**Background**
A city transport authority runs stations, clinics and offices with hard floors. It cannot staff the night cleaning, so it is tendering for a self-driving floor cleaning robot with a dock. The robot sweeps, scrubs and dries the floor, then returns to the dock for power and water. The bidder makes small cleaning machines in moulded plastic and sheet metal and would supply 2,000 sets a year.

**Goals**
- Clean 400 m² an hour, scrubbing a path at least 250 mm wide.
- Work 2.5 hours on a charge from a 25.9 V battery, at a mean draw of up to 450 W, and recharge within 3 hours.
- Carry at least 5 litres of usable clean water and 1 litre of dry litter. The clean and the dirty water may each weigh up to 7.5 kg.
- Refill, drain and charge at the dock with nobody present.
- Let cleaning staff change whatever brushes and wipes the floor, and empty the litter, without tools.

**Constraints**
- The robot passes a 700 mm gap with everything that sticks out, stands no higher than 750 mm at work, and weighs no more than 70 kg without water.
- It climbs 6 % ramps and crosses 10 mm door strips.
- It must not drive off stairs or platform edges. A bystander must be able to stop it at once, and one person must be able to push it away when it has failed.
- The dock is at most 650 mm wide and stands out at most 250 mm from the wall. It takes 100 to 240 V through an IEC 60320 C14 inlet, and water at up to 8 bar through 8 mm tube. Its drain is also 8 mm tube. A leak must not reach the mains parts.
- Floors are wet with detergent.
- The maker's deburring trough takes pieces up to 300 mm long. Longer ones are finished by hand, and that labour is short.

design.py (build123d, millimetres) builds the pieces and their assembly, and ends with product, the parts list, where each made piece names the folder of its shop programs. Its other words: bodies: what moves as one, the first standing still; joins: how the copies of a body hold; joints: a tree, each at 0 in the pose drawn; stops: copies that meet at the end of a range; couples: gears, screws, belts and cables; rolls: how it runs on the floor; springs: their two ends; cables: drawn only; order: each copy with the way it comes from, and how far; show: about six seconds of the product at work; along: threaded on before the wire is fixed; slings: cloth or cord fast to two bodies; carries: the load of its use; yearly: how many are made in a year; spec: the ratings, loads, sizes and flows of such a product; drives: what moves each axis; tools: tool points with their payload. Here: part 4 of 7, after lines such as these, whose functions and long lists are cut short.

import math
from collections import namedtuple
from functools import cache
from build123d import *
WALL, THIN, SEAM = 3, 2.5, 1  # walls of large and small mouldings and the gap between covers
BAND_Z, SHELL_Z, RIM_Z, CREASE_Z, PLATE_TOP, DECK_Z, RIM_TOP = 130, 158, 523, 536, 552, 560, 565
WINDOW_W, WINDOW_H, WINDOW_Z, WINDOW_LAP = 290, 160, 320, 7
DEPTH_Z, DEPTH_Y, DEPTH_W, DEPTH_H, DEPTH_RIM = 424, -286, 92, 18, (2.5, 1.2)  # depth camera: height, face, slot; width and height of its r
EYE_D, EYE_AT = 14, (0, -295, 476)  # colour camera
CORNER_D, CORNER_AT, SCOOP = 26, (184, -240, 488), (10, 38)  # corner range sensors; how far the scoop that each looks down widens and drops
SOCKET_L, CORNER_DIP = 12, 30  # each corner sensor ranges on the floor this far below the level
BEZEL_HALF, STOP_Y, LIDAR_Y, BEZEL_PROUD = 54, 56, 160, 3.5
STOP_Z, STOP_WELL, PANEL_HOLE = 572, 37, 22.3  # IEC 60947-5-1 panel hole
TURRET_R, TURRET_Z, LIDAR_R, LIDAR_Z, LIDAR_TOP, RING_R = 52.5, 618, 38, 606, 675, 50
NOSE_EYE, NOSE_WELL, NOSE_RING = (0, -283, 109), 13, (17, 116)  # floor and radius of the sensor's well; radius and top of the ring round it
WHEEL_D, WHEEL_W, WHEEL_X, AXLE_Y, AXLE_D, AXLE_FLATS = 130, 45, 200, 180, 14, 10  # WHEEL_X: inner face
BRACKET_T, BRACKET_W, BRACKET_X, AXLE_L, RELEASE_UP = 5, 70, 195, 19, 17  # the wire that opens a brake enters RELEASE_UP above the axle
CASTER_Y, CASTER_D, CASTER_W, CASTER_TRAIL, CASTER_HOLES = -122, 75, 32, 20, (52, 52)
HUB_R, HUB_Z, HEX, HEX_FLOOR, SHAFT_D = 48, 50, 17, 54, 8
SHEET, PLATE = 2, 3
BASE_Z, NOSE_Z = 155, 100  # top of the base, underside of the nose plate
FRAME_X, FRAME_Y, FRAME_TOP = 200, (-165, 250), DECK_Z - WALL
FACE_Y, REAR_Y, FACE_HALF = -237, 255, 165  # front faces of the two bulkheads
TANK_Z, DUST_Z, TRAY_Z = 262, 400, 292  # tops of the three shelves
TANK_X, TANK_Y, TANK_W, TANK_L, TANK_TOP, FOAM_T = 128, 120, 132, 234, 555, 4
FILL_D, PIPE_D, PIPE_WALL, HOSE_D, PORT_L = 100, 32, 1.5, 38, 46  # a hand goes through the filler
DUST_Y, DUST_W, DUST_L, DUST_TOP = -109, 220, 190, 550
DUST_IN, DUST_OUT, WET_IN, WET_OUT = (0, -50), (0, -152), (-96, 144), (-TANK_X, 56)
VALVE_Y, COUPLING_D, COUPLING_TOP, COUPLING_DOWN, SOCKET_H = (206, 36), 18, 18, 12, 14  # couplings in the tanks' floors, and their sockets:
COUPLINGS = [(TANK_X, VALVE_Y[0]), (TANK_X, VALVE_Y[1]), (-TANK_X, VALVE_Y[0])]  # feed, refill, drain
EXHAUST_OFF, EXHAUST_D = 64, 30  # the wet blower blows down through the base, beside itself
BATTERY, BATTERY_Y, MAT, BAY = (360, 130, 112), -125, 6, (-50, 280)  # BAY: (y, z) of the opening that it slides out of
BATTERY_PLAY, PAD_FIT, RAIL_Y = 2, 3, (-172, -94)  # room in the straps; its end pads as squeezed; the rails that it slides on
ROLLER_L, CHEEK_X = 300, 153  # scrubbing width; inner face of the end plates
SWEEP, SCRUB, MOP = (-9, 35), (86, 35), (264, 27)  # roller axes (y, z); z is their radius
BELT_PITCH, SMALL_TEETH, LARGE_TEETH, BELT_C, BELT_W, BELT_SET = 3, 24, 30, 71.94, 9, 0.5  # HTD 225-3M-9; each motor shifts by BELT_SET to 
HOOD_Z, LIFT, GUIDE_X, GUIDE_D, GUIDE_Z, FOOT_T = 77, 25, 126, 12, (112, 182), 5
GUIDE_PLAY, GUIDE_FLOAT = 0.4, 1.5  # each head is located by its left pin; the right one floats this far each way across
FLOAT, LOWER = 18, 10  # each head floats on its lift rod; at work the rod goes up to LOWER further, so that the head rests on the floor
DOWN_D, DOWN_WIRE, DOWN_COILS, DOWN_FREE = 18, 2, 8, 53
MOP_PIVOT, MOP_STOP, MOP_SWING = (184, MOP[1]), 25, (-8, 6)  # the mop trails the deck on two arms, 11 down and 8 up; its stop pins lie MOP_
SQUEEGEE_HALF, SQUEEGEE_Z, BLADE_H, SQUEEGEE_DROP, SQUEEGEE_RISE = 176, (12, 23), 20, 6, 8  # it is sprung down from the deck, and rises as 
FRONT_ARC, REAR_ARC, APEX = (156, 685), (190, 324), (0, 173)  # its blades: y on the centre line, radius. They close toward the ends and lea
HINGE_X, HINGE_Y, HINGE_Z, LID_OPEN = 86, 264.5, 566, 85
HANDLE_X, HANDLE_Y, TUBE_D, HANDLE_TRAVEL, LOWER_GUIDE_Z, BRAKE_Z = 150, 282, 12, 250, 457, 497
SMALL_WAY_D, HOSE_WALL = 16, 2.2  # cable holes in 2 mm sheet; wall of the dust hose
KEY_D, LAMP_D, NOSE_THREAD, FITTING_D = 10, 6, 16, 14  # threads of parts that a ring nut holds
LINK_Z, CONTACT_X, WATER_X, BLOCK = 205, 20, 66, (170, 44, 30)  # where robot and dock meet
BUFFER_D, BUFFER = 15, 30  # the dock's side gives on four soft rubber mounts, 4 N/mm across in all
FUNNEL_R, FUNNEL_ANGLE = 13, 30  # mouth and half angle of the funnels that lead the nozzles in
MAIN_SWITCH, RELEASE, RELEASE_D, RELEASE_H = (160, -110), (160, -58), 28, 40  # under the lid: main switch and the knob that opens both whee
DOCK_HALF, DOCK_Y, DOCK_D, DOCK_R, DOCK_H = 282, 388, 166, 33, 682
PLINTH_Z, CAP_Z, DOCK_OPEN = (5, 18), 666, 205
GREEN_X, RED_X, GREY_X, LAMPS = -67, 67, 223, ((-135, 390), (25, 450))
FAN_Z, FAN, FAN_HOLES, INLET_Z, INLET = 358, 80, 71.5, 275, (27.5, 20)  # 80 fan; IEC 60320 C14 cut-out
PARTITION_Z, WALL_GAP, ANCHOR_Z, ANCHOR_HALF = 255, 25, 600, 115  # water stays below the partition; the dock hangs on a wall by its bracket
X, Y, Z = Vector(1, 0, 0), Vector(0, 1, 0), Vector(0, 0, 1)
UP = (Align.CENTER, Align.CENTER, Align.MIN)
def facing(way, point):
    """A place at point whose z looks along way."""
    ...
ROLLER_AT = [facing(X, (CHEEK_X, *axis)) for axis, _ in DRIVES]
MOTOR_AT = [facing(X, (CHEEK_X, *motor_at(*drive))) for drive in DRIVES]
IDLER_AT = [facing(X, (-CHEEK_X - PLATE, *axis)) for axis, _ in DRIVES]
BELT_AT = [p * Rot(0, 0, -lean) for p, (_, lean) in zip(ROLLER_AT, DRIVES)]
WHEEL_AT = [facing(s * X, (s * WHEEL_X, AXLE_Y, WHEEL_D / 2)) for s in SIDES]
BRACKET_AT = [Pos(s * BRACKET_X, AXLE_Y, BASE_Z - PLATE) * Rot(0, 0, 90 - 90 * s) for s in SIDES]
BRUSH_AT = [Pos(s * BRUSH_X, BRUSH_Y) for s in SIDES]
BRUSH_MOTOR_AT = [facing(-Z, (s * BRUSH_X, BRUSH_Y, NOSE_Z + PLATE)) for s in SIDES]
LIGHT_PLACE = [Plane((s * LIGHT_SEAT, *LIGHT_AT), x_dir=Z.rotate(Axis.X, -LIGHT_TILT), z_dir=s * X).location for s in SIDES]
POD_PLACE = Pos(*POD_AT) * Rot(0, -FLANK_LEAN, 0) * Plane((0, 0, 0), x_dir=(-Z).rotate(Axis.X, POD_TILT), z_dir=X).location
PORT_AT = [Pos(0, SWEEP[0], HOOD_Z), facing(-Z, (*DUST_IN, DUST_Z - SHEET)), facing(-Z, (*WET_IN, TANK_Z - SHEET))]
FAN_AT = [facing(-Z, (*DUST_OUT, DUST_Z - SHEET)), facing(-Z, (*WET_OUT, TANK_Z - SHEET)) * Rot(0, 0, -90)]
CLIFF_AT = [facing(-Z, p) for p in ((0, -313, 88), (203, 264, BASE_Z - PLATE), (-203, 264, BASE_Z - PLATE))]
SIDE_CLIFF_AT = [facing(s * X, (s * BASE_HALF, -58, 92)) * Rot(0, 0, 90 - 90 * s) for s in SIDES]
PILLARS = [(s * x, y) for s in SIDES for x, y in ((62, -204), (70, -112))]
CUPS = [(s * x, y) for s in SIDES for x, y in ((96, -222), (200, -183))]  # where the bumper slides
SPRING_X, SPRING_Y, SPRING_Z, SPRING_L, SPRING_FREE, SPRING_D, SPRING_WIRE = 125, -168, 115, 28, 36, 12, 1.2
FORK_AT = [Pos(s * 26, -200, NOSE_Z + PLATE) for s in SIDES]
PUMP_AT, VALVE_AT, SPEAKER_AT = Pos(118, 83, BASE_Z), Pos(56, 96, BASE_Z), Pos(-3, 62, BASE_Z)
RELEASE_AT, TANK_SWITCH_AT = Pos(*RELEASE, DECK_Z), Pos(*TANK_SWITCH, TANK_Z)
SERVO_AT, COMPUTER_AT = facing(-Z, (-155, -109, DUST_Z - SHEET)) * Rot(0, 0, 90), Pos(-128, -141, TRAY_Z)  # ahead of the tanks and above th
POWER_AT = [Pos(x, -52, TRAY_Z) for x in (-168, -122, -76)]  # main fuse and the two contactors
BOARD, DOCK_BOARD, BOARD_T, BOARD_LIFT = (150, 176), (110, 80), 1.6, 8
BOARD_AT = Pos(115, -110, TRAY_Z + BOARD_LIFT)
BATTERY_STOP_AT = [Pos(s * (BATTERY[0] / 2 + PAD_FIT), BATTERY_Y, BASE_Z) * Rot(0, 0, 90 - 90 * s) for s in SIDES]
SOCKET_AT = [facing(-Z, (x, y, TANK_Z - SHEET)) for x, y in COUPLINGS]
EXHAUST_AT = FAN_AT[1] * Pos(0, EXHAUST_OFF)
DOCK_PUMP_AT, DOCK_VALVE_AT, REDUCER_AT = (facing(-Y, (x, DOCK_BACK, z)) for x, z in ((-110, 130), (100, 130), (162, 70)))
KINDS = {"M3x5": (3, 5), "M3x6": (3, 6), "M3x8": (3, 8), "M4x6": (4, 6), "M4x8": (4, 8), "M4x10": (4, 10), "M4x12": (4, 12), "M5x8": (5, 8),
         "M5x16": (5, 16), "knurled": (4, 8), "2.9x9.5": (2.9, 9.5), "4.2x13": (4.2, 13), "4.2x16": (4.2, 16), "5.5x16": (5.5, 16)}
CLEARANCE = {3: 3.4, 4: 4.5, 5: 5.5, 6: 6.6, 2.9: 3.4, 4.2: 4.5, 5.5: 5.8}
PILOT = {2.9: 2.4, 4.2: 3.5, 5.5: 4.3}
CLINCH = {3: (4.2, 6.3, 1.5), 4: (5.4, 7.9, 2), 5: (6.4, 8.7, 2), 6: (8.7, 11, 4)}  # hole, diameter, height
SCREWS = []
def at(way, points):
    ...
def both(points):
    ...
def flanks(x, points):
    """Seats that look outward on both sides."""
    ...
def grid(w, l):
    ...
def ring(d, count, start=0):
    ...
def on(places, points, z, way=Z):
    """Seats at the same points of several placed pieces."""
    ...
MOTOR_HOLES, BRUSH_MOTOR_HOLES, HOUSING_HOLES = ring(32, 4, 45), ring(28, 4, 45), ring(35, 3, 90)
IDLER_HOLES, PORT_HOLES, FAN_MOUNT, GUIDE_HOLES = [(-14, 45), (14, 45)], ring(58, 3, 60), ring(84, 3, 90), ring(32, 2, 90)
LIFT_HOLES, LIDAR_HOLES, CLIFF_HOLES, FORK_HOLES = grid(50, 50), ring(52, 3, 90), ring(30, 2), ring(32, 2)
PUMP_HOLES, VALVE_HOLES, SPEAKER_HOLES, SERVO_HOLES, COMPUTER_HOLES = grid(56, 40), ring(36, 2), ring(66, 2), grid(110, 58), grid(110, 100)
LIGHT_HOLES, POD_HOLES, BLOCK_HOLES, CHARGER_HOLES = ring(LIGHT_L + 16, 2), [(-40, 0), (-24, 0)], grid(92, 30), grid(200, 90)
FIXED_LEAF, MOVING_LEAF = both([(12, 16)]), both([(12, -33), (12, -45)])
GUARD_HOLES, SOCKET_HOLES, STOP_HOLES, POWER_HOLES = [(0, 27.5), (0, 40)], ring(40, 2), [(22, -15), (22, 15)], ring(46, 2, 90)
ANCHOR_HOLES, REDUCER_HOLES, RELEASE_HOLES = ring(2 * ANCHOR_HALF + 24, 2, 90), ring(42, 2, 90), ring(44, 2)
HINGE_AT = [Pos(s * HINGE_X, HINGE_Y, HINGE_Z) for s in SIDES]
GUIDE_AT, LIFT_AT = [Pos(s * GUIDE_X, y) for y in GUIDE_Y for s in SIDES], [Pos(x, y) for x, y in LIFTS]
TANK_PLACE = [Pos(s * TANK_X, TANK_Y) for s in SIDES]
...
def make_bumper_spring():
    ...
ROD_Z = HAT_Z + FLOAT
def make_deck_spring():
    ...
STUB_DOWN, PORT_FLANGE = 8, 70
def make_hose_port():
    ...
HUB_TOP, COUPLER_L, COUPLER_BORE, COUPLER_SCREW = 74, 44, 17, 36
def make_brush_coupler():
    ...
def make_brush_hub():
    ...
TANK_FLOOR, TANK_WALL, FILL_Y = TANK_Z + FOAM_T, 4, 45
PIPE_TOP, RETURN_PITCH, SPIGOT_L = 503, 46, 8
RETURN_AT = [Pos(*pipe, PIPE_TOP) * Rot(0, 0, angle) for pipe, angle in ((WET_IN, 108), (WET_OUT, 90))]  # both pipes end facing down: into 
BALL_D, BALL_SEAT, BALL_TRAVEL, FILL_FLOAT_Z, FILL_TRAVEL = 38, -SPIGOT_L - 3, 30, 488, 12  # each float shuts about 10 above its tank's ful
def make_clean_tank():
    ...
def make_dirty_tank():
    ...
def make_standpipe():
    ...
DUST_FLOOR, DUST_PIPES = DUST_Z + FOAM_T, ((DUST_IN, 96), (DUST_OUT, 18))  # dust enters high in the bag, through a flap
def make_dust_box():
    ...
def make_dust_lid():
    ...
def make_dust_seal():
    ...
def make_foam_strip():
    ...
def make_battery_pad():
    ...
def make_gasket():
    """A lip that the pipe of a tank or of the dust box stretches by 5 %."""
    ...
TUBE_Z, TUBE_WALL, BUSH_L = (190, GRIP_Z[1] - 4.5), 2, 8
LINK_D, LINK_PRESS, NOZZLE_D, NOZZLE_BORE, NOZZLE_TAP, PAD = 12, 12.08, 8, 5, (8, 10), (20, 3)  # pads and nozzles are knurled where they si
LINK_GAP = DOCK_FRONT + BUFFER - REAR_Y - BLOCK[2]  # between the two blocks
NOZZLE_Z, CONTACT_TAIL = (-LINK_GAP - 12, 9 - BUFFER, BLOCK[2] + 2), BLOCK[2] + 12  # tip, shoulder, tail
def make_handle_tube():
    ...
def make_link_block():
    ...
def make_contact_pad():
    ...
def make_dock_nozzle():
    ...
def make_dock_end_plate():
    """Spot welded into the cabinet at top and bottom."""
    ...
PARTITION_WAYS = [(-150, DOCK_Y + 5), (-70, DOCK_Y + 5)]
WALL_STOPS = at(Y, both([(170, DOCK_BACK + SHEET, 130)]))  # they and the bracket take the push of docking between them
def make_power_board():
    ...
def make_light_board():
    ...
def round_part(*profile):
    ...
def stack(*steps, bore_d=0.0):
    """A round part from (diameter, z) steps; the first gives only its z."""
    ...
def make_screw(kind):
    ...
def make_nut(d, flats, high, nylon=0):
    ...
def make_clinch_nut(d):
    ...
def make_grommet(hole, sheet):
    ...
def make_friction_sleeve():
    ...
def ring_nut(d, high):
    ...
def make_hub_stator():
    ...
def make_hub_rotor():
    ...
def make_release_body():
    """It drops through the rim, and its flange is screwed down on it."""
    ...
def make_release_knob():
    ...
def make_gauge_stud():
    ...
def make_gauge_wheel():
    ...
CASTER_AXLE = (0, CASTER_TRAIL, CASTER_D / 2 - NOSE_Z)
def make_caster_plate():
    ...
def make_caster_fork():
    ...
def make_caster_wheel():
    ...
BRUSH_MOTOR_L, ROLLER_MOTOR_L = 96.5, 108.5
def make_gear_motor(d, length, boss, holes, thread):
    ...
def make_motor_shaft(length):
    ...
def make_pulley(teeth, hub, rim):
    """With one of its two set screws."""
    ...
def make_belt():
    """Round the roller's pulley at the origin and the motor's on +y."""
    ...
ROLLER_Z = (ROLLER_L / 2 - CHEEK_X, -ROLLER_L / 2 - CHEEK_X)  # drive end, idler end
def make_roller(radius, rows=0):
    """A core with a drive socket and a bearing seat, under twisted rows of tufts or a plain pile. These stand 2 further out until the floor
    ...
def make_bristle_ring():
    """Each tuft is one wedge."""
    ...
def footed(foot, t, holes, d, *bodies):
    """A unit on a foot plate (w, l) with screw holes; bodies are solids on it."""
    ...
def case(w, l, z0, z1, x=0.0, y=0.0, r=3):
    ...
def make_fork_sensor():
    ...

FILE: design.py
def make_cliff_sensor(sideways):
    """It looks out of its top, or out of its side."""
    high = 16 if sideways else 10
    with BuildPart() as sensor:
        add(make_range_module(high))
        bore([facing(-Y, (x, -8, high - 5)) if sideways else Pos(x, 0, high) for x in (-5, 5)], 5, 1.5)
    return sensor.part


def make_range_module(high):
    return footed((38, 16), 2, CLIFF_HOLES, 3, case(22, 16, 1, high))


def make_pump():
    return footed((68, 52), 3, PUMP_HOLES, 3, case(44, 46, 1, 46), facing(Y, (0, 0, 25)) * stack(-55, (34, 0)), *(facing(Y, (x, 0, 35)) * stack(20, (8, 34)) for x in (-12, 12)))


def make_valve():
    return footed((46, 24), 3, VALVE_HOLES, 3, case(24, 24, 1, 24), stack(20, (26, 52)), facing(Y, (0, 0, 13)) * stack(-24, (10, 24)))


REDUCER_PORT = (32, 13)  # reach and height of its two ports


def make_reducer():
    reach, high = REDUCER_PORT
    return footed((24, 52), 3, REDUCER_HOLES, 3, stack(1, (30, 28), (22, 62)), facing(X, (0, 0, high)) * stack(-reach, (14, reach)))


def make_speaker():
    return footed((76, 14), 3, SPEAKER_HOLES, 3, round_part((0, 0), (28, 0), (28, 4), (16, 16), (16, 26), (0, 26)))


def finned(w, l, high):
    return [case(w, l, 1, high), *(cuboid((x - 1, x + 1), (4 - l / 2, l / 2 - 4), (high - 1, high + 8)) for x in range(6 - w // 2, w // 2 - 4, 8))]


def make_servo_driver():
    return footed((122, 70), 3, SERVO_HOLES, 3, *finned(98, 70, 28))


def make_computer():
    return footed((122, 112), 3, COMPUTER_HOLES, 4, *finned(98, 112, 42))


def make_fuse_block():
    return footed((30, 58), 3, POWER_HOLES, 4, case(26, 34, 1, 26))


def make_contactor():
    return footed((40, 58), 3, POWER_HOLES, 4, stack(1, (36, 46)))


def make_charger():
    with BuildPart() as charger:
        add(finned(216, 112, 60), mode=Mode.ADD)
        add(case(216, 112, 0, 2))
        bore(on([Pos()], CHARGER_HOLES, 0, -Z), 4, 7)
    return charger.part


def make_blower(ducted):
    with BuildPart() as blower:
        add(stack(0, (100, 42), (62, 92)))
        if ducted:
            add(Pos(0, EXHAUST_OFF) * stack(4, (EXHAUST_D + 8, 42), (EXHAUST_D, 62)))
            add(cuboid((-EXHAUST_D / 2 - 1, EXHAUST_D / 2 + 1), (0, EXHAUST_OFF), (4, 42)))  # the neck of its volute
            through([(0, EXHAUST_OFF)], EXHAUST_D - 4, 63, 52)
            bore([facing(Y, (0, EXHAUST_OFF, 25))], EXHAUST_D - 5, EXHAUST_OFF - 30, 0)
        else:
            bore([facing(Vector(x, y).normalized(), (x, y, 23)) for x, y in ring(100, 6)], 16, 20)
        bore([facing(-Z, (0, 0, 0))], PIPE_D + 6, 14)
        through([(0, 0)], 70, 38, 26)
        bore(on([Pos()], FAN_MOUNT, 0, -Z), 4, 9)
    return blower.part


def make_lift_body():
    with BuildPart() as body:
        add(footed((62, 62), 5, LIFT_HOLES, 4, case(42, 42, 1, 80, r=6)))
        through([(0, 0)], GUIDE_D + 0.1, 35 + LIFT + 0.1, 90)
    return body.part


def make_guide_bush(floating):
    with BuildPart() as bush:
        add(stack(GUIDE_Z[0] - BASE_Z, (20, 0), (42, 5), (20, GUIDE_Z[1] - BASE_Z), bore_d=GUIDE_D))
        if floating:
            with BuildSketch():
                SlotCenterToCenter(2 * GUIDE_FLOAT, GUIDE_D)
            extrude(amount=GUIDE_Z[1] - GUIDE_Z[0], both=True, mode=Mode.SUBTRACT)
        through(GUIDE_HOLES, CLEARANCE[3], 5, 7)
    return bush.part


def make_battery():
    w, l, h = BATTERY
    with BuildPart() as battery:
        Box(w, l, h, align=UP)
        fillet(battery.edges(), 3)
        add(cuboid((-w / 2 - 12, 1 - w / 2), (33, 61), (44, 74)))  # its socket is in the open behind the right side plate
    return battery.part


def make_spray_bar():
    with BuildPart() as bar:
        add(cuboid((5 - ROLLER_L / 2, ROLLER_L / 2 - 5), (-5, 5), (-12, 0)))
        bore([facing(X, (ROLLER_L / 2 - 10, 0, -7.5))], 4, ROLLER_L - 20, 0)
        bore(at(Y, [(x, 5, -7.5) for x in range(-135, 136, 30)]), 0.8, 5)
        through([(x, 0) for x, _ in SPRAY_FEEDS], 5, 0, 7)
    return bar.part


def make_tank_plug(vent):
    with BuildPart() as plug:
        add(stack(-10, (FILL_D + 3, -TANK_WALL), (FILL_D + 1.2, 0), (FILL_D + 8, 3), (20, 12)))
        through([(0, 0)], FILL_D - 7, 0)
        if vent:
            through([(0, 0)], vent, 13)
    return plug.part


def make_tank_handle():
    with BuildPart() as handle:
        add(Rot(0, 0, 90) * across(symmetric([(42, 0), (40, 25, 10)]), (-8, 8)))
        add(Rot(0, 0, 90) * across(symmetric([(32, -1), (32, 18, 6)])), mode=Mode.SUBTRACT)
    return handle.part


def make_tank_coupling(top):
    r = COUPLING_D / 2
    return round_part((3.5, -COUPLING_DOWN), (r - 1.5, -COUPLING_DOWN), (r, 1.5 - COUPLING_DOWN), (r, 0), (13, 0), (13, FOAM_T), (r, FOAM_T), (r, top), (3.5, top))


def make_tank_socket():
    """Its lip seal lets the coupling stand off centre. The coupling pushes its valve open, which is left out."""
    r, depth = COUPLING_D / 2 + 0.3, COUPLING_DOWN - SHEET + 0.5
    with BuildPart() as part:
        add([stack(0, (28, SOCKET_H)), case(50, 12, 0, 7)])
        add(turned([(0, 0), (r + 1.5, 0), (r, 1.5), (r, depth), (3.5, depth), (3.5, SOCKET_H), (0, SOCKET_H)]), mode=Mode.SUBTRACT)
        through(SOCKET_HOLES, 3, 7)
    return part.part


def make_return_bend():
    """From a spigot in the standpipe over to one that faces down. Both are squeezed by 1."""
    inside = PIPE_D - 2 * PIPE_WALL
    with BuildPart() as bend:
        with BuildSketch():
            Circle(PIPE_D / 2)
            Circle(inside / 2 - 1.5, mode=Mode.SUBTRACT)
        revolve(axis=Axis((RETURN_PITCH / 2, 0, 0), Y), revolution_arc=180)
        add([Pos(x, 0) * stack(-SPIGOT_L, (inside + 1, 0), bore_d=inside - 3) for x in (0, RETURN_PITCH)])
    return bend.part


def cup_below(d, wall, depth, seat, windows):
    """A cup that is pushed on a bend's spigot. windows: (count, width, from z, to z)."""
    (count, w, z0, z1), r = windows, PIPE_D / 2 - PIPE_WALL
    with BuildPart() as part:
        add(turned([(0, -depth), (d / 2, -depth), (d / 2, -SPIGOT_L + 2), (r + 3, -SPIGOT_L + 2), (r + 3, 0), (r, 0), (r, -SPIGOT_L), (13, -SPIGOT_L), (13, seat),
                    (d / 2 - wall, seat), (d / 2 - wall, wall - depth), (0, wall - depth)]))
        add([Rot(0, 0, 360 * k / count) * cuboid((5, d), (-w / 2, w / 2), (z0, z1)) for k in range(count)], mode=Mode.SUBTRACT)
    return part.part


def make_debris_basket():
    """Its mesh is left out."""
    return cup_below(50, 1.5, 150, BALL_SEAT, (4, 28, -140, -25))


BALL_Z = BALL_SEAT - math.sqrt((BALL_D / 2) ** 2 - 13 ** 2) - BALL_TRAVEL  # its centre, at rest


def make_end_spring():
    """Its flat end turn is a little tight on the stub, and its waves are free."""
    tight, free, r = (STUB[1][0] - 0.04) / 2, BEARING[0] / 2 + 0.2, (STUB[0][0] - 0.5) / 2
    return round_part((tight, 0), (r, 0), (r, END_SPRING), (free, END_SPRING), (free, 1), (tight, 1))


def make_float_cage():
    floor = BALL_Z - BALL_D / 2
    return cup_below(BALL_D + 5, 2, 2 - floor, BALL_SEAT, (3, 30, floor, BALL_SEAT))


FILL_FLOAT_H, FILL_FOOT = 28, TANK_FLOOR + TANK_WALL + 1


def make_fill_valve():
    """It stands on the refill coupling, and its float shuts the outlet in its head."""
    head = FILL_FLOAT_Z + FILL_FLOAT_H + FILL_TRAVEL
    with BuildPart() as valve:
        add(stack(FILL_FOOT, (26, FILL_FLOAT_Z - 3), (36, FILL_FLOAT_Z), (26, head), (36, head + 12)))
        through([(0, 0)], 7, head + 9, head)
        through([(0, 0)], COUPLING_D, FILL_FOOT + 10)
        bore([facing(Y, (0, 18, head + 5.5))], 7, 18)
    return valve.part


def make_water_socket():
    """Its funnel catches a nozzle that is 9 off centre. The nozzle pushes its valve open, so water passes either way."""
    r, seat, face = NOZZLE_D / 2, LINK_PRESS / 2, BLOCK[2]
    throat = face - 2
    lip = throat + (FUNNEL_R - r) / math.tan(math.radians(FUNNEL_ANGLE))
    return round_part((r, -14), (seat, -14), (seat, face), (9, face), (FUNNEL_R + 1.5, lip), (FUNNEL_R, lip), (r, throat))


def make_infrared_link():
    r, face = LINK_PRESS / 2, BLOCK[2]
    return round_part((0, -3), (4, -3), (4, 0), (r, 0), (r, face), (4, face), (0, face + 1.5))


def make_water_fitting():
    with BuildPart() as elbow:
        add([stack(-16, (FITTING_D, 0), (19, 5), (14, 21)), facing(X, (0, 0, 13)) * stack(0, (13, 24))])
        through([(0, 0)], 8, 17)
        bore([facing(X, (24, 0, 13))], 8, 24)
    return elbow.part


def make_buffer():
    """Rubber and its two plates as one piece."""
    with BuildPart() as buffer:
        add(stack(-BUFFER, (BUFFER_D, 0), (4, 10)))
        bore([facing(-Z, (0, 0, -BUFFER))], 4, 4.5)
    return buffer.part


def make_dust_hose():
    start, end = Vector(0, SWEEP[0], HOOD_Z + 26), Vector(0, DUST_IN[1], DUST_Z - SHEET - 26)
    a, b = start + Z * 60, end - Z * 30
    middle = (a + b) / 2
    path = Wire([Edge.make_line(start, a), Edge.make_tangent_arc(a, Z, middle), Edge.make_tangent_arc(b, -Z, middle), Edge.make_line(b, end)])
    with BuildPart() as hose:
        with BuildSketch(Plane(start)):
            Circle(HOSE_D / 2 + HOSE_WALL)
            Circle(HOSE_D / 2 - 0.4, mode=Mode.SUBTRACT)
        sweep(path=path)
    return hose.part


WET_CUFF = (TANK_Z - SHEET - PORT_L - 8, TANK_Z - SHEET - 26)


def make_wet_hose():
    a, b = Vector(*APEX, CUFF_Z + 5), Vector(*WET_IN, WET_CUFF[0])
    middle = (a + b) / 2
    path = Wire([Edge.make_tangent_arc(a, Z, middle), Edge.make_tangent_arc(b, -Z, middle)])
    r, outside = SUCTION_D / 2, WET_HOSE_D / 2
    with BuildPart() as hose:
        with BuildSketch(Plane(a)):
            Circle(outside)
            Circle(r, mode=Mode.SUBTRACT)
        sweep(path=path)
        for end, length, step, inner, outer in ((facing(-Z, a), a.Z - SQUEEGEE_Z[1], 4.5, r + THROAT_WALL - 0.3, outside + THROAT_WALL),
                                                (Pos(b), WET_CUFF[1] - b.Z, 7.5, HOSE_D / 2 - 0.4, HOSE_D / 2 + HOSE_WALL)):  # its cuffs
            add(end * turned([(r, 0), (outside, 0), (outer, step - 1.5), (outer, length), (inner, length), (inner, step), (r, 2)]))
    return hose.part


def make_hose_clamp(d):
    r = d / 2
    with BuildPart() as clamp:
        with BuildSketch():
            Circle(r + 0.6)
            with Locations((0, -r - 2)):
                Rectangle(8, 5)
            Circle(r - 0.1, mode=Mode.SUBTRACT)
        extrude(amount=7)
    return clamp.part


def make_dust_bag():
    x, y = DUST_IN
    with BuildPart() as bag:
        add(case(190, 82, DUST_FLOOR + 40, DUST_TOP - 12, 0, y - 13, 15))
        add(case(187, 79, DUST_FLOOR + 43, DUST_TOP - 13.5, 0, y - 13, 14), mode=Mode.SUBTRACT)
        through([DUST_IN], PIPE_D - 1.5, DUST_FLOOR + 50, 12)
    return bag.part


FLAP_HINGE, FLAP_OPEN = (0, 14.2, 3.6), 80


def make_flap_seat():
    """It is pushed on the dust pipe's top, and the bag's collar stretches over it."""
    with BuildPart() as seat:
        add(turned([(14.9, -8), (16.5, -8), (16.5, 2), (12.7, 2), (12.7, 0), (14.9, 0)]))
        add([cuboid((x - 1, x + 1), (13, 15.2), (1, 5)) for x in (-5.2, 5.2)])
        add(facing(X, FLAP_HINGE) * stack(-5, (1.4, 5)))
    return seat.part


def make_dust_flap():
    with BuildPart() as flap:
        add(stack(2, (27.2, 3.5)))
        add(facing(X, FLAP_HINGE) * stack(-4, (3, 4)))
        bore([facing(X, FLAP_HINGE)], 1.5, 5, 5)
    return flap.part


def make_display():
    with BuildPart() as display:
        add(case(WINDOW_W - 12, WINDOW_H + 2, 0, 12))
        bore(on([Pos()], grid(200, 100), 0, -Z), 4, 8)
    return display.part


def make_depth_camera():
    with BuildPart() as camera:
        with BuildSketch():
            SlotOverall(DEPTH_W - 0.6, DEPTH_H - 0.6)
        extrude(amount=-26)
        flat(span(-DEPTH_W / 2 - 15, DEPTH_W / 2 + 15, -6, 6, 3), Plane.XY.offset(-18), 2)
        through(ring(DEPTH_W + 20, 2), CLEARANCE[2.9])
        through([(x, 0) for x in (-32, -10, 32)], 9, 1, 2)  # lenses and projector
    return camera.part


def make_barrel_sensor(d):
    return round_part((0, -SOCKET_L - 8), (d / 2 - 0.05, -SOCKET_L - 8), (d / 2 - 0.05, 0), (d / 2 - 2, 0), (d / 4, 2), (0, 2.5))


def make_corner_sensor():
    """Its window slants down at the floor ahead of the side brush."""
    r = CORNER_D / 2
    with BuildPart() as sensor:
        add(stack(-SOCKET_L - 8, (CORNER_D - 0.1, 0), (CORNER_D - 4, 16)))
        add(across([(-r, 0.5), (r, 0.5 + CORNER_D * math.tan(math.radians(CORNER_DIP))), (r, 20), (-r, 20)]), mode=Mode.SUBTRACT)
    return sensor.part


def make_pod_camera():
    with BuildPart() as camera:
        add(pod_eye(0.05, -30, 4) & pod_body(0.3))
    return camera.part


def make_lidar():
    with BuildPart() as lidar:
        add(turned([(0, LIDAR_Z), (LIDAR_R, LIDAR_Z), (LIDAR_R, LIDAR_TOP, LIDAR_R - 1), (0, LIDAR_TOP)]))
        bore(on([Pos()], LIDAR_HOLES, LIDAR_Z, -Z), 3, 8)
    return lidar.part


STOP_TRAVEL = 5


def make_stop_body():
    with BuildPart() as body:
        add(stack(-46, (20, -13), (22, 0), (29.5, 13)))
        through([(0, 0)], 14.1, 13, 13)
    return body.part


def make_stop_head():
    return round_part((0, STOP_TRAVEL), (7, STOP_TRAVEL), (7, 13 + STOP_TRAVEL), (17, 13 + STOP_TRAVEL), (17, 39, 3), (0, 39))


def make_dock_button(high):
    return round_part((0, -34), (10, -34), (10, -13), (11, -13), (11, 0), (20, 0), (20, 2), (18, 2), (17.5, high, min(3, high - 2.5)), (0, high))


def make_hinge_leaf(fixed):
    low = DECK_Z - HINGE_Z
    with BuildPart() as leaf:
        if fixed:
            add(cuboid((-20, 20), (6, 23), (low, low + 3)))
            for x in (-20, 8):
                add([cuboid((x, x + 12), (0, 7), (low, low + 3)), facing(X, (x, 0, 0)) * stack(0, (10, 12))])
            add(facing(X, (0, 0, 0)) * stack(-10, (5, 10)))
            through(FIXED_LEAF, CLEARANCE[4])
        else:
            add([cuboid((-18, 18), (-52, -7), (low + 0.4, low + 3.4)), cuboid((-7.8, 7.8), (-8, -1), (low + 0.4, low + 3.4)), facing(X, (-7.8, 0, 0)) * stack(0, (10, 15.6))])
            bore([facing(X, (9, 0, 0))], 5.02, 18)
            through(MOVING_LEAF, CLEARANCE[4.2])
    return leaf.part


def make_handle_bush():
    """Slit, so that its barb springs through the sheet."""
    r, bore_r = BUSH_D / 2 - 0.03, TUBE_D / 2 + 0.1
    with BuildPart() as bush:
        add(turned([(bore_r, -BUSH_L), (r - 0.2, -BUSH_L), (r + 0.45, -SHEET - 0.5), (r + 0.45, -SHEET), (r, -SHEET), (r, 0), (9, 0), (9, 1.5), (bore_r, 1.5)]))
        add(cuboid((-1.4, 1.4), (-10, 0), ANY), mode=Mode.SUBTRACT)
    return bush.part


def make_dock_fan():
    with BuildPart() as fan:
        add(case(FAN, FAN, -25, 0))
        through([(0, 0)], FAN - 4)
        add(stack(-24, (32, -2)))
        add([Rot(0, 0, 360 * k / 7) * Pos(26, 0, -14) * Rot(35, 0, 0) * cuboid((-12, 10), (-9, 9), (-0.6, 0.6)) for k in range(7)])
        add([Rot(0, 0, a) * cuboid((-39, 39), (-2, 2), (-25, -22)) for a in (0, 90)])
        through(grid(FAN_HOLES, FAN_HOLES), PILOT[5.5])
    return fan.part


def make_fan_guard():
    reach = FAN_HOLES / math.sqrt(2)
    with BuildPart() as guard:
        with BuildSketch():
            for r in (39, 32, 25, 18):
                Circle(r)
                Circle(r - 1.8, mode=Mode.SUBTRACT)
            Circle(11)
            for a in (45, -45):
                Rectangle(2 * reach, 2, rotation=a)
            with Locations(*grid(FAN_HOLES, FAN_HOLES)):
                Circle(4.8)
                Circle(CLEARANCE[5.5] / 2, mode=Mode.SUBTRACT)
        extrude(amount=1.6)
    return guard.part


def make_mains_inlet():
    with BuildPart() as inlet:
        flat([(-27, 0, 5), (-14, -12, 3), (14, -12, 3), (27, 0, 5), (14, 12, 3), (-14, 12, 3)], Plane.XY, 3)
        add(case(INLET[0] - 0.4, INLET[1] - 0.4, -24, 4, r=2))
        add(case(24, 16, -13, 5, r=2), mode=Mode.SUBTRACT)
        add([cuboid((x - 1, x + 1), (y - 2, y + 2), (-14, -1)) for x, y in ((-7, -2), (7, -2), (0, 2))])
        through(ring(40, 2), CLEARANCE[3], 4, 5)
    return inlet.part


def make_pilot_pin():
    """The sheet flows into a groove under its head."""
    r, seat = PILOT_D / 2, PILOT_SEAT / 2 + 0.04
    return round_part((0, 0), (seat, 0), (seat, SHEET - 0.2), (r, SHEET - 0.2), (r, PILOT_L - 1.5), (r - 1, PILOT_L), (0, PILOT_L))


def make_ring_terminal():
    with BuildPart() as terminal:
        add([stack(-1, (11, 0), bore_d=5.3), cuboid((-2.5, 2.5), (4, 8), (-1, 0)), Pos(0, 7.5) * stack(-1, (4.2, 14))])
    return terminal.part


def make_keypad():
    with BuildPart() as keypad:
        add(case(80, 80, 0, 4))
        add([case(16, 9, 3, 5, x, y, 2) for x in (-24, 0, 24) for y in (-26, -10)])
        add(case(64, 28, 3.4, 5, 0, 19), mode=Mode.SUBTRACT)
    return keypad.part


# ---------------------------------------------------------------- assembly
def seats(kind):
    return [p for pattern in SCREWS if pattern.kind == kind for p in pattern.seats]


def behind_sheet(pattern):
    return [p * Pos(0, 0, -pattern.grip - pattern.sheet) * Rot(180, 0, 0) for p in pattern.seats if pattern.sheet]


def nut_seats(d):
    return [p for pattern in SCREWS if KINDS[pattern.kind][0] == d for p in behind_sheet(pattern)]


HERE = Location()
CASTER_AT = Pos(0, CASTER_Y, NOSE_Z)
BEARING_AT = [p for k in range(3) for p in (*(ROLLER_AT[k] * Pos(0, 0, z) for z in BEARING_Z), ROLLER_AT[k] * Pos(0, 0, ROLLER_Z[1]))]
COUPLER_AT = [p * Pos(0, 0, HEX_FLOOR) * Rot(0, 0, 180) for p in BRUSH_AT]
SET_SCREW_L = 5
SET_SCREW_AT = [p * facing(Y, (0, SHAFT_D / 2 - 1 + SET_SCREW_L, z)) for places, z in ((COUPLER_AT, COUPLER_SCREW), (MOTOR_AT + ROLLER_AT, PULLEY_SCREW_Z)) for p in places]

MAGNET_AT = [*(p * Pos(0, 0, HEX_FLOOR) for p in BRUSH_AT), *PLATE_MAGNET_AT[0], *PLATE_MAGNET_AT[1], *SKIRT_MAGNET_AT[0], *SKIRT_MAGNET_AT[1], *REAR_MAGNET_AT, *SHELL_MAGNET_AT,
             *DOOR_MAGNET_AT]
FOAM_AT = [*(Pos(x, y, TANK_Z) for x, y in both([(TANK_X, 105), (TANK_X, 183)])), *(Pos(x, DUST_Y, DUST_Z) * Rot(0, 0, 90) for x in (85, -85))]
GROMMET_AT = [*(Pos(x, y, BASE_Z) for x, y in BASE_WAYS), Pos(*NOSE_WAY, NOSE_Z + PLATE)]
TUBE_AT = [Pos(x, y) for x, y in both([(HANDLE_X, HANDLE_Y)])]
BUSH_AT = [p * seat for seat in (Pos(0, 0, FRAME_TOP), Pos(0, 0, LOWER_GUIDE_Z - SHEET) * Rot(0, 180, 0)) for p in TUBE_AT]
STOP_AT = Pos(0, STOP_Y, STOP_Z)
M6_NUT_AT = [*(Pos(x, y, END_Z[0] + SHEET) for x, y in DOCK_FEET), *(p * Pos(0, 0, -SHEET) * Rot(180, 0, 0) for p in WALL_STOPS)]
BOARD_REST_AT = on([BOARD_AT], [(69, 9), (69, -33)], -BOARD_LIFT, -Z)  # beside the motors' plugs
EXHAUST_HOSE = (44, 114, EXHAUST_D + 3)  # from, to, outside
SMALL_GROMMET_AT = [Pos(0, LIDAR_Y, FRAME_TOP), *(Pos(x, y, END_Z[1]) for x, y in LAMPS), *(Pos(x, y, PARTITION_Z) for x, y in PARTITION_WAYS)]
CLAMP_AT = [p * Pos(0, 0, PORT_L - 14) for p in PORT_AT]
KEY_AT = [Pos(x, y, DOCK_H) for x, y in DOCK_KEYS]
MAIN_SWITCH_AT, LEAK_AT = Pos(*MAIN_SWITCH, DECK_Z), [Pos(RED_X, DOCK_Y, PLINTH_Z[0] + WALL), Pos(160, 36, BASE_Z)]  # in the dock, and under the refill socket
SEAL_AT = [facing(X, (x, SWEEP[0], 0)) for x in (CHEEK_X - SHEET, -OUTSIDE)]
SQUEEGEE_AT = [Pos(x, y, BAR_Z) for x, y in SQUEEGEE_PINS]
SQUEEGEE_PIN_L = 60
DOWN_AT = [p * Pos(RETURN_PITCH, 0) for p in RETURN_AT]  # the spigots that face down
REFILL_AT, FLAP_AT = Pos(*COUPLINGS[1]), Pos(*DUST_IN, DUST_FLOOR + DUST_PIPES[0][1])
DECK_ROD_AT = LIFT_AT[1] * facing(-Z, (0, 0, ROD_Z))
DECK_SCREW_L = ROD_Z - HOOD_Z + 2 * SHEET  # its head and washer carry the hood
PIVOT_AT = flanks(CHEEK_X, [MOP_PIVOT])

if __name__ == "__main__":
    screw = {kind: make_screw(kind) for kind in KINDS}
    stator, rotor, hub_cap, bracket, axle_nut = make_hub_stator(), make_hub_rotor(), make_hub_cap(), make_wheel_bracket(), make_nut(AXLE_D, 21, 7)
    brush_motor, brush_shaft = make_gear_motor(36, BRUSH_MOTOR_L, BRUSH_BOSS_D, BRUSH_MOTOR_HOLES, 3), make_motor_shaft(20)
    roller_motor, roller_shaft = make_gear_motor(42, ROLLER_MOTOR_L, BOSS_D, MOTOR_HOLES, 4), make_motor_shaft(22)
    coupler, brush_hub, bristles = make_brush_coupler(), make_brush_hub(), make_bristle_ring()
    housing, dog, stub, door, side_seal = make_bearing_housing(), make_dog_shaft(), make_stub_axle(), make_roller_door(), make_side_seal()
    inner_ring, outer_ring = stack(0, (12.5, BEARING[2]), bore_d=BEARING[0]), stack(0, (BEARING[1], BEARING[2]), bore_d=12.6)
    seal, dog_pin, set_screw = stack(0, SEAL[1:], bore_d=SEAL[0]), stack(0, (4, 26)), stack(-SET_SCREW_L, (4, 0))
    small_pulley, large_pulley, belt, belt_guard = make_pulley(SMALL_TEETH, 16, 26), make_pulley(LARGE_TEETH, 20, 32), make_belt(), make_belt_guard()
    pillar, guide_pin, strap, foam_strip, gasket = make_pillar(), make_guide_pin(), make_battery_strap(), make_foam_strip(), make_gasket()
    plain_blade, blade_strip, port, standpipe, pin_foot, battery_stop = make_plain_blade(), make_blade_strip(), make_hose_port(), make_standpipe(), make_pin_foot(), make_battery_stop()
    spring, spray_fitting = make_bumper_spring(), stack(-8, (5, 0), (10, 16), bore_d=2.5)
    shoulder_screw, shoulder_nut = stack(-9, (6, 0), (SHOULDER_D, SHOULDER_L), (13, SHOULDER_L + 3.1)), make_nut(6, 10, 5.2)
    washer, pilot_pin, rail, contactor = stack(0, (WASHER_D, 2), bore_d=8.4), make_pilot_pin(), make_battery_rail(), make_contactor()
    lift_body, lift_rod, guide_bush, floating_bush = make_lift_body(), rod(GUIDE_D, BASE_Z + 35 - ROD_Z, 1), make_guide_bush(False), make_guide_bush(True)
    gauge_stud, gauge_wheel, leak_sensor, lock_nut = make_gauge_stud(), make_gauge_wheel(), stack(0, (24, 8)), make_nut(4, 7, 3.2, 1.8)
    end_spring, pivot_bush = make_end_spring(), stack(-1, (15, 0), (PIVOT_BUSH + 0.04, PLATE), bore_d=SHOULDER_D + 0.1)
    float_screw, squeegee_pin = stack(-9.5, (5, 0), (6, FLOAT + SHEET), (10, FLOAT + SHEET + 4.5)), stack(-11, (6, 0), (7.98, SQUEEGEE_PIN_L), (13, SQUEEGEE_PIN_L + 5.5))
    under_hood, insert = HOOD_Z - SHEET - BAR_Z, stack(-INSERT[1], (INSERT[0], 0), bore_d=4)
    squeegee_bush = stack(SPRING_L, (BUSH_D, under_hood - 2), (BUSH_D + 4, under_hood), (BUSH_D + 0.04, SQUEEGEE_PIN_L - SQUEEGEE_DROP), bore_d=8.1)
    fork_sensor, cliff_sensor, side_cliff_sensor = make_fork_sensor(), make_cliff_sensor(False), make_cliff_sensor(True)
    level_sensor, corner_sensor, infrared_link, return_bend = make_range_module(16), make_corner_sensor(), make_infrared_link(), make_return_bend()
    magnet, lens, light_board, pod_camera = stack(0, (MAGNET_D, 3)), make_light_lens(), make_light_board(), make_pod_camera()
    fixed_leaf, moving_leaf, handle_tube = make_hinge_leaf(True), make_hinge_leaf(False), make_handle_tube()
    bush, sleeve, roll_pin, key = make_handle_bush(), make_friction_sleeve(), stack(-11, (3, 11), bore_d=1.8), stack(-12, (KEY_D, 0), (13, 1.5))
    tank_coupling, tank_socket, tank_handle = make_tank_coupling(COUPLING_TOP), make_tank_socket(), make_tank_handle()
    strainer, nozzle_fitting = stack(FILL_FOOT, (26, FILL_FOOT + 31), bore_d=COUPLING_D), stack(-7, (NOZZLE_TAP[0], 0), (14, 18), bore_d=NOZZLE_BORE)  # the mesh is left out
    block, pad, terminal, nozzle = make_link_block(), make_contact_pad(), make_ring_terminal(), make_dock_nozzle()
    water_socket, buffer, plunger = make_water_socket(), make_buffer(), stack(PAD[1] - LINK_GAP, (8, NOZZLE_Z[1]), (LINK_PRESS, BLOCK[2]), (6, CONTACT_TAIL))
    pump, valve, standoff = make_pump(), make_valve(), stack(0, (STANDOFF_D, SHEET + BOARD_LIFT), bore_d=3)
    end_plate, dock_grip, panel_nut, flat_button, high_button = make_dock_end_plate(), make_dock_grip(), stack(-6, (29, 0), bore_d=22), make_dock_button(4), make_dock_button(11)
    lamp, foot, board_rest = stack(-12, (LAMP_D, 0), (9, 1.2)), stack(0, (30, PLINTH_Z[0]), (6, PLINTH_Z[0] + 25)), stack(-BOARD_LIFT, (8, 0))
    wall_stop, bulkhead = stack(-8, (6, 0), (25, WALL_GAP)), make_water_fitting()
    battery_pad, hose_clamp, grommet, small_grommet = make_battery_pad(), make_hose_clamp(HOSE_D + 2 * HOSE_WALL), make_grommet(WAY_D, PLATE), make_grommet(SMALL_WAY_D, SHEET)
    key_nut, lamp_nut, fitting_nut = ring_nut(KEY_D, 3), make_nut(LAMP_D, 10, 3), ring_nut(FITTING_D, 5)
    earth_stud, earth_nut, clinch_nut = stack(-2, (6.5, -1), (5, 10)), make_nut(5, 8, 4.7, 1.5), {d: make_clinch_nut(d) for d in CLINCH}

    assembly = Compound(children=[
        HERE * make_base_plate(),  # Base plate-1
        HERE * make_cross_member(),  # Cross member-1
        HERE * make_nose_plate(),  # Nose plate-1
        *[p * pilot_pin for p in PILOT_AT],  # Pilot pin
        *[Pos(x, y, NOSE_Z + PLATE) * pillar for x, y in PILLARS],  # Pillar
        CASTER_AT * make_caster_plate(),  # Caster plate-1
        CASTER_AT * make_caster_fork(),  # Caster fork-1
        CASTER_AT * facing(X, CASTER_AXLE) * make_caster_wheel(),  # Caster wheel-1
        *[p * bracket for p in BRACKET_AT],  # Wheel bracket
        *[p * stator for p in WHEEL_AT],  # Hub motor stator
        *[p * rotor for p in WHEEL_AT],  # Hub motor wheel
        *[p * Pos(0, 0, BRACKET_X - WHEEL_X - BRACKET_T - 7) * axle_nut for p in WHEEL_AT],  # Axle nut
        *[p * Pos(0, 0, WHEEL_W - 1) * hub_cap for p in WHEEL_AT],  # Hub cap
        *[p * brush_motor for p in BRUSH_MOTOR_AT],  # Brush motor
        *[p * brush_shaft for p in BRUSH_MOTOR_AT],  # Brush motor shaft
        *[p * coupler for p in COUPLER_AT],  # Brush coupler
        *[p * brush_hub for p in BRUSH_AT],  # Brush hub
        *[p * bristles for p in BRUSH_AT],  # Bristle ring
        HERE * make_bumper(),  # Bumper-1
        *[facing(-Y, (x, SPRING_Y - PLATE, SPRING_Z)) * spring for x in (SPRING_X, -SPRING_X)],  # Bumper spring
        *[p * shoulder_screw for p in (*on([HERE], CUPS, NOSE_Z + PLATE), *MOP_PIN_AT)],  # Shoulder screw
        *[Pos(x, y, NOSE_Z + PLATE + SHOULDER_L - 2) * washer for x, y in CUPS],  # Bumper washer
        *[p * shoulder_nut for p in (*on([HERE], CUPS, NOSE_Z, -Z), *on([HERE], SQUEEGEE_PINS, SQUEEGEE_Z[1], -Z), *on(MOP_PIN_AT, [(0, 0)], -SHEET, -Z))],  # Shoulder nut
        *[p * fork_sensor for p in FORK_AT],  # Bumper sensor
        Pos(*NOSE_EYE) * round_part((0, -7), (8, -7), (8, 0), (10, 0), (10, 2), (6, 2), (6, 6, 3.5), (0, 6)),  # Nose sensor-1
        Pos(*NOSE_EYE) * Pos(0, 0, -WALL) * ring_nut(NOSE_THREAD, 3),  # Sensor nut-1
        *[p * cliff_sensor for p in CLIFF_AT],  # Cliff sensor
        *[p * side_cliff_sensor for p in SIDE_CLIFF_AT],  # Side cliff sensor
        HERE * make_sweep_hood(),  # Sweep hood-1
        HERE * make_sweep_drive_cheek(),  # Sweep drive cheek-1
        HERE * make_sweep_idler_cheek(),  # Sweep idler cheek-1
        HERE * edges_broken(make_deck_hood()),  # Deck hood-1
        HERE * make_deck_drive_cheek(),  # Deck drive cheek-1
        HERE * make_deck_idler_cheek(),  # Deck idler cheek-1
        HERE * make_mop_hood(),  # Mop hood-1
        HERE * make_mop_drive_cheek(),  # Mop drive cheek-1
        HERE * make_mop_idler_cheek(),  # Mop idler cheek-1
        *[p * pivot_bush for p in PIVOT_AT],  # Pivot bush
        *[p * gauge_stud for p in GAUGE_AT],  # Gauge stud
        *[p * gauge_wheel for p in GAUGE_AT],  # Gauge wheel
        ROLLER_AT[0] * make_roller(SWEEP[1], 6),  # Sweep roller-1
        ROLLER_AT[1] * make_roller(SCRUB[1], 12),  # Scrub roller-1
        ROLLER_AT[2] * make_roller(MOP[1]),  # Mop roller-1
        *[p * roller_motor for p in MOTOR_AT[:2]],  # Roller motor
        *[p * roller_shaft for p in MOTOR_AT[:2]],  # Roller motor shaft
        MOTOR_AT[2] * roller_motor,  # Mop motor-1
        MOTOR_AT[2] * roller_shaft,  # Mop motor shaft-1
        *[p * small_pulley for p in MOTOR_AT],  # Motor pulley
        *[p * large_pulley for p in ROLLER_AT],  # Roller pulley
        *[p * belt for p in BELT_AT],  # Belt
        *[p * belt_guard for p in BELT_AT],  # Belt guard
        *[p * housing for p in ROLLER_AT],  # Bearing housing
        *[p * dog for p in ROLLER_AT],  # Dog shaft
        *[p * facing(X, (-13, 0, DOG_PIN_Z)) * dog_pin for p in ROLLER_AT],  # Dog pin
        *[p * Pos(0, 0, HOUSING_IN) * seal for p in ROLLER_AT],  # Shaft seal
        *[p * inner_ring for p in BEARING_AT],  # Bearing inner ring
        *[p * outer_ring for p in BEARING_AT],  # Bearing outer ring
        *[p * door for p in IDLER_AT[:2]],  # Roller door
        IDLER_AT[2] * make_idler_cap(),  # Idler cap-1
        *[p * side_seal for p in SEAL_AT],  # Side seal
        *[p * stub for p in IDLER_AT],  # Stub axle
        *[p * Pos(0, 0, STUB[0][1]) * end_spring for p in IDLER_AT],  # End spring
        *[p * set_screw for p in SET_SCREW_AT],  # Set screw
        HERE * make_squeegee_channel(),  # Squeegee channel-1
        HERE * make_front_blade(),  # Front blade-1
        HERE * make_rear_blade(),  # Rear blade-1
        *[Pos(x, y, SQUEEGEE_Z[1]) * insert for x, y in THUMB_HOLES],  # Insert
        HERE * make_squeegee_bar(),  # Squeegee bar-1
        *[p * squeegee_pin for p in SQUEEGEE_AT],  # Squeegee pin
        *[p * spring for p in SQUEEGEE_AT],  # Squeegee spring
        *[p * squeegee_bush for p in SQUEEGEE_AT],  # Squeegee bush
        *[p * plain_blade for p in BLADE_AT],  # Plain blade
        *[p * blade_strip for p in BLADE_AT],  # Blade strip
        Pos(0, SPRAY_Y, HOOD_Z - SHEET) * make_spray_bar(),  # Spray bar-1
        *[Pos(x, y, HOOD_Z) * spray_fitting for x, y in SPRAY_FEEDS],  # Spray fitting
        *[p * Pos(0, 0, HOOD_Z) * pin_foot for p in GUIDE_AT],  # Pin foot
        *[p * Pos(0, 0, HOOD_Z + FOOT_T) * guide_pin for p in GUIDE_AT],  # Guide pin
        *[p * Pos(0, 0, BASE_Z) * guide_bush for p in GUIDE_AT[::2]],  # Guide bush
        *[p * Pos(0, 0, BASE_Z) * floating_bush for p in GUIDE_AT[1::2]],  # Floating bush
        *[p * Pos(0, 0, BASE_Z) * lift_body for p in LIFT_AT],  # Lift actuator
        *[p * Pos(0, 0, ROD_Z) * lift_rod for p in LIFT_AT],  # Lift rod
        LIFT_AT[0] * facing(-Z, (0, 0, ROD_Z)) * float_screw,  # Float screw-1
        LIFT_AT[0] * Pos(0, 0, HOOD_Z) * Rot(0, 0, 90) * make_lift_hat(),  # Lift hat-1
        DECK_ROD_AT * stack(-9.5, (5, 0), (6, DECK_SCREW_L), (10, DECK_SCREW_L + 4.5)),  # Deck screw-1
        DECK_ROD_AT * stack(DECK_SCREW_L - SHEET, (18, DECK_SCREW_L), bore_d=6.4),  # Deck washer-1
        DECK_ROD_AT * stack(0, (DOWN_D + 2, SHEET), (DOWN_D - 2 * DOWN_WIRE - 1, ROD_Z - HOOD_Z - FLOAT), bore_d=6.1),  # Spring guide-1
        LIFT_AT[1] * Pos(0, 0, HOOD_Z) * make_deck_spring(),  # Deck spring-1
        *[p * port for p in PORT_AT],  # Hose port
        HERE * make_wet_hose(),  # Wet hose-1
        HERE * make_dust_hose(),  # Dust hose-1
        *[p * hose_clamp for p in CLAMP_AT],  # Hose clamp
        FAN_AT[0] * make_blower(False),  # Dust blower-1
        FAN_AT[1] * make_blower(True),  # Wet blower-1
        EXHAUST_AT * stack(EXHAUST_HOSE[0], (EXHAUST_HOSE[2], EXHAUST_HOSE[1]), bore_d=EXHAUST_D - 1),  # Exhaust hose-1
        EXHAUST_AT * Pos(0, 0, EXHAUST_HOSE[0] + 5) * make_hose_clamp(EXHAUST_HOSE[2]),  # Exhaust clamp-1
        *[p * pump for p in (PUMP_AT, DOCK_PUMP_AT)],  # Pump
        *[p * valve for p in (VALVE_AT, DOCK_VALVE_AT)],  # Valve
        REDUCER_AT * make_reducer(),  # Pressure reducer-1
        SPEAKER_AT * make_speaker(),  # Speaker-1
        SERVO_AT * make_servo_driver(),  # Servo driver-1
        Pos(0, BATTERY_Y, BASE_Z + MAT) * make_battery(),  # Battery-1
        *[Pos(x, BATTERY_Y, BASE_Z) * strap for x in (STRAP_X, -STRAP_X)],  # Battery strap
        *[Pos(0, y, BASE_Z) * rail for y in RAIL_Y],  # Battery rail
        *[p * facing(-X, (0, 0, 20)) * battery_pad for p in BATTERY_STOP_AT],  # Battery pad
        *[p * battery_stop for p in BATTERY_STOP_AT],  # Battery stop
        *[p * foam_strip for p in FOAM_AT],  # Foam strip
        *[p * grommet for p in GROMMET_AT],  # Grommet
        *[p * small_grommet for p in SMALL_GROMMET_AT],  # Small grommet
        HERE * make_left_side_frame(),  # Left side frame-1
        HERE * make_right_side_frame(),  # Right side frame-1
        HERE * make_face_bulkhead(),  # Face bulkhead-1
        HERE * make_rear_bulkhead(),  # Rear bulkhead-1
        HERE * make_tank_shelf(),  # Tank shelf-1
        HERE * make_dust_shelf(),  # Dust shelf-1
        HERE * make_electronics_tray(),  # Electronics tray-1
        COMPUTER_AT * make_computer(),  # Computer-1
        POWER_AT[0] * make_fuse_block(),  # Main fuse-1
        *[p * contactor for p in POWER_AT[1:]],  # Contactor
        BOARD_AT * make_power_board(),  # Power board-1
        *[p * standoff for p in STANDOFF_AT],  # Standoff
        *[p * board_rest for p in BOARD_REST_AT],  # Board rest
        TANK_PLACE[0] * make_clean_tank(),  # Clean tank-1
        TANK_PLACE[1] * make_dirty_tank(),  # Dirty tank-1
        *[Pos(x, y, TANK_Z - STUB_DOWN) * standpipe for x, y in (WET_IN, WET_OUT)],  # Standpipe
        *[p * return_bend for p in RETURN_AT],  # Return bend
        DOWN_AT[0] * make_debris_basket(),  # Debris basket-1
        DOWN_AT[1] * make_float_cage(),  # Float cage-1
        DOWN_AT[1] * Pos(0, 0, BALL_Z) * Solid.make_sphere(BALL_D / 2),  # Float ball-1
        REFILL_AT * make_fill_valve(),  # Fill valve-1
        REFILL_AT * stack(FILL_FLOAT_Z, (54, FILL_FLOAT_Z + FILL_FLOAT_H), bore_d=26.5),  # Fill float-1
        TANK_PLACE[0] * Pos(0, FILL_Y, TANK_TOP) * make_tank_plug(4),  # Vented plug-1
        TANK_PLACE[1] * Pos(0, FILL_Y, TANK_TOP) * make_tank_plug(0),  # Tank plug-1
        *[p * Pos(0, -25, TANK_TOP) * tank_handle for p in TANK_PLACE],  # Tank handle
        *[Pos(x, y, TANK_Z) * tank_coupling for x, y in COUPLINGS[:2]],  # Tank coupling
        Pos(*COUPLINGS[2], TANK_Z) * make_tank_coupling(FOAM_T + TANK_WALL),  # Drain coupling-1
        Pos(*COUPLINGS[0]) * strainer,  # Strainer-1
        *[p * tank_socket for p in SOCKET_AT],  # Tank socket
        TANK_SWITCH_AT * stack(-20, (FITTING_D, 0), (18, 1.5), (6, FOAM_T)),  # Tank switch-1
        HERE * make_tank_clamp(),  # Tank clamp-1
        Pos(0, 0, TANK_TOP) * make_clamp_pad(),  # Clamp pad-1
        *[p * level_sensor for p in LEVEL_AT],  # Level sensor
        *[Pos(x, y, z) * gasket for (x, y), z in ((WET_IN, TANK_Z), (WET_OUT, TANK_Z), (DUST_IN, DUST_Z), (DUST_OUT, DUST_Z))],  # Gasket
        HERE * make_dust_box(),  # Dust box-1
        Pos(0, DUST_Y, DUST_TOP) * make_dust_seal(),  # Dust seal-1
        HERE * make_dust_lid(),  # Dust lid-1
        HERE * make_dust_bag(),  # Dust bag-1
        FLAP_AT * make_flap_seat(),  # Flap seat-1
        FLAP_AT * make_dust_flap(),  # Dust flap-1
        Pos(*DUST_OUT, DUST_FLOOR + WALL) * round_part((15.5, 0), (38, 0), (38, 100), (0, 100), (0, 97), (15.5, 97)),  # Dust filter-1
        HERE * make_waist_band(),  # Waist band-1
        HERE * make_front_shell(),  # Front shell-1
        HERE * make_battery_door(),  # Battery door-1
        HERE * make_face_window(),  # Face window-1

        facing(-Y, (0, FACE_Y, WINDOW_Z)) * make_display(),  # Display-1
        facing(-Y, (0, DEPTH_Y, DEPTH_Z)) * make_depth_camera(),  # Depth camera-1
        SENSOR_AT[0][0] * make_barrel_sensor(EYE_D),  # Colour camera-1
        *[p * corner_sensor for p, *_ in SENSOR_AT[1:]],  # Corner sensor
        HERE * make_left_side_plate(),  # Left side plate-1
        HERE * make_right_side_plate(),  # Right side plate-1
        *[p * lens for p in LIGHT_PLACE],  # Light lens
        *[p * Pos(0, 0, -2 - BOARD_T) * light_board for p in LIGHT_PLACE],  # Light board
        POD_PLACE * make_left_pod(),  # Left pod-1
        RIGHT_POD_PLACE * make_right_pod(),  # Right pod-1
        POD_PLACE * pod_camera,  # Left pod camera-1
        RIGHT_POD_PLACE * pod_camera.mirror(Plane.XZ),  # Right pod camera-1
        HERE * make_left_skirt(),  # Left skirt-1
        HERE * make_right_skirt(),  # Right skirt-1
        HERE * make_rear_plate(),  # Rear plate-1
        *[p * Pos(0, 0, -3) * magnet for p in MAGNET_AT],  # Magnet
        HERE * make_top_rim(),  # Top rim-1
        HERE * make_lidar_beam(),  # Lidar beam-1
        HERE * make_lidar_bezel(),  # Lidar bezel-1
        Pos(0, LIDAR_Y, TURRET_Z) * make_lidar_ring(),  # Lidar ring-1
        Pos(0, LIDAR_Y) * make_lidar(),  # Lidar-1
        STOP_AT * make_stop_body(),  # Stop switch-1
        STOP_AT * make_stop_head(),  # Stop button-1
        MAIN_SWITCH_AT * flat_button,  # Main switch-1
        RELEASE_AT * make_release_body(),  # Brake release-1
        RELEASE_AT * make_release_knob(),  # Release knob-1
        *[p * lock_nut for p in on([RELEASE_AT], RELEASE_HOLES, -WALL, -Z)],  # Release nut
        *[p * panel_nut for p in (STOP_AT * Pos(0, 0, -THIN), *(k * Pos(0, 0, -WALL) for k in (*KEY_AT, MAIN_SWITCH_AT)))],  # Panel nut
        HERE * make_lid(),  # Lid-1
        *[p * fixed_leaf for p in HINGE_AT],  # Hinge fixed leaf
        *[p * moving_leaf for p in HINGE_AT],  # Hinge moving leaf
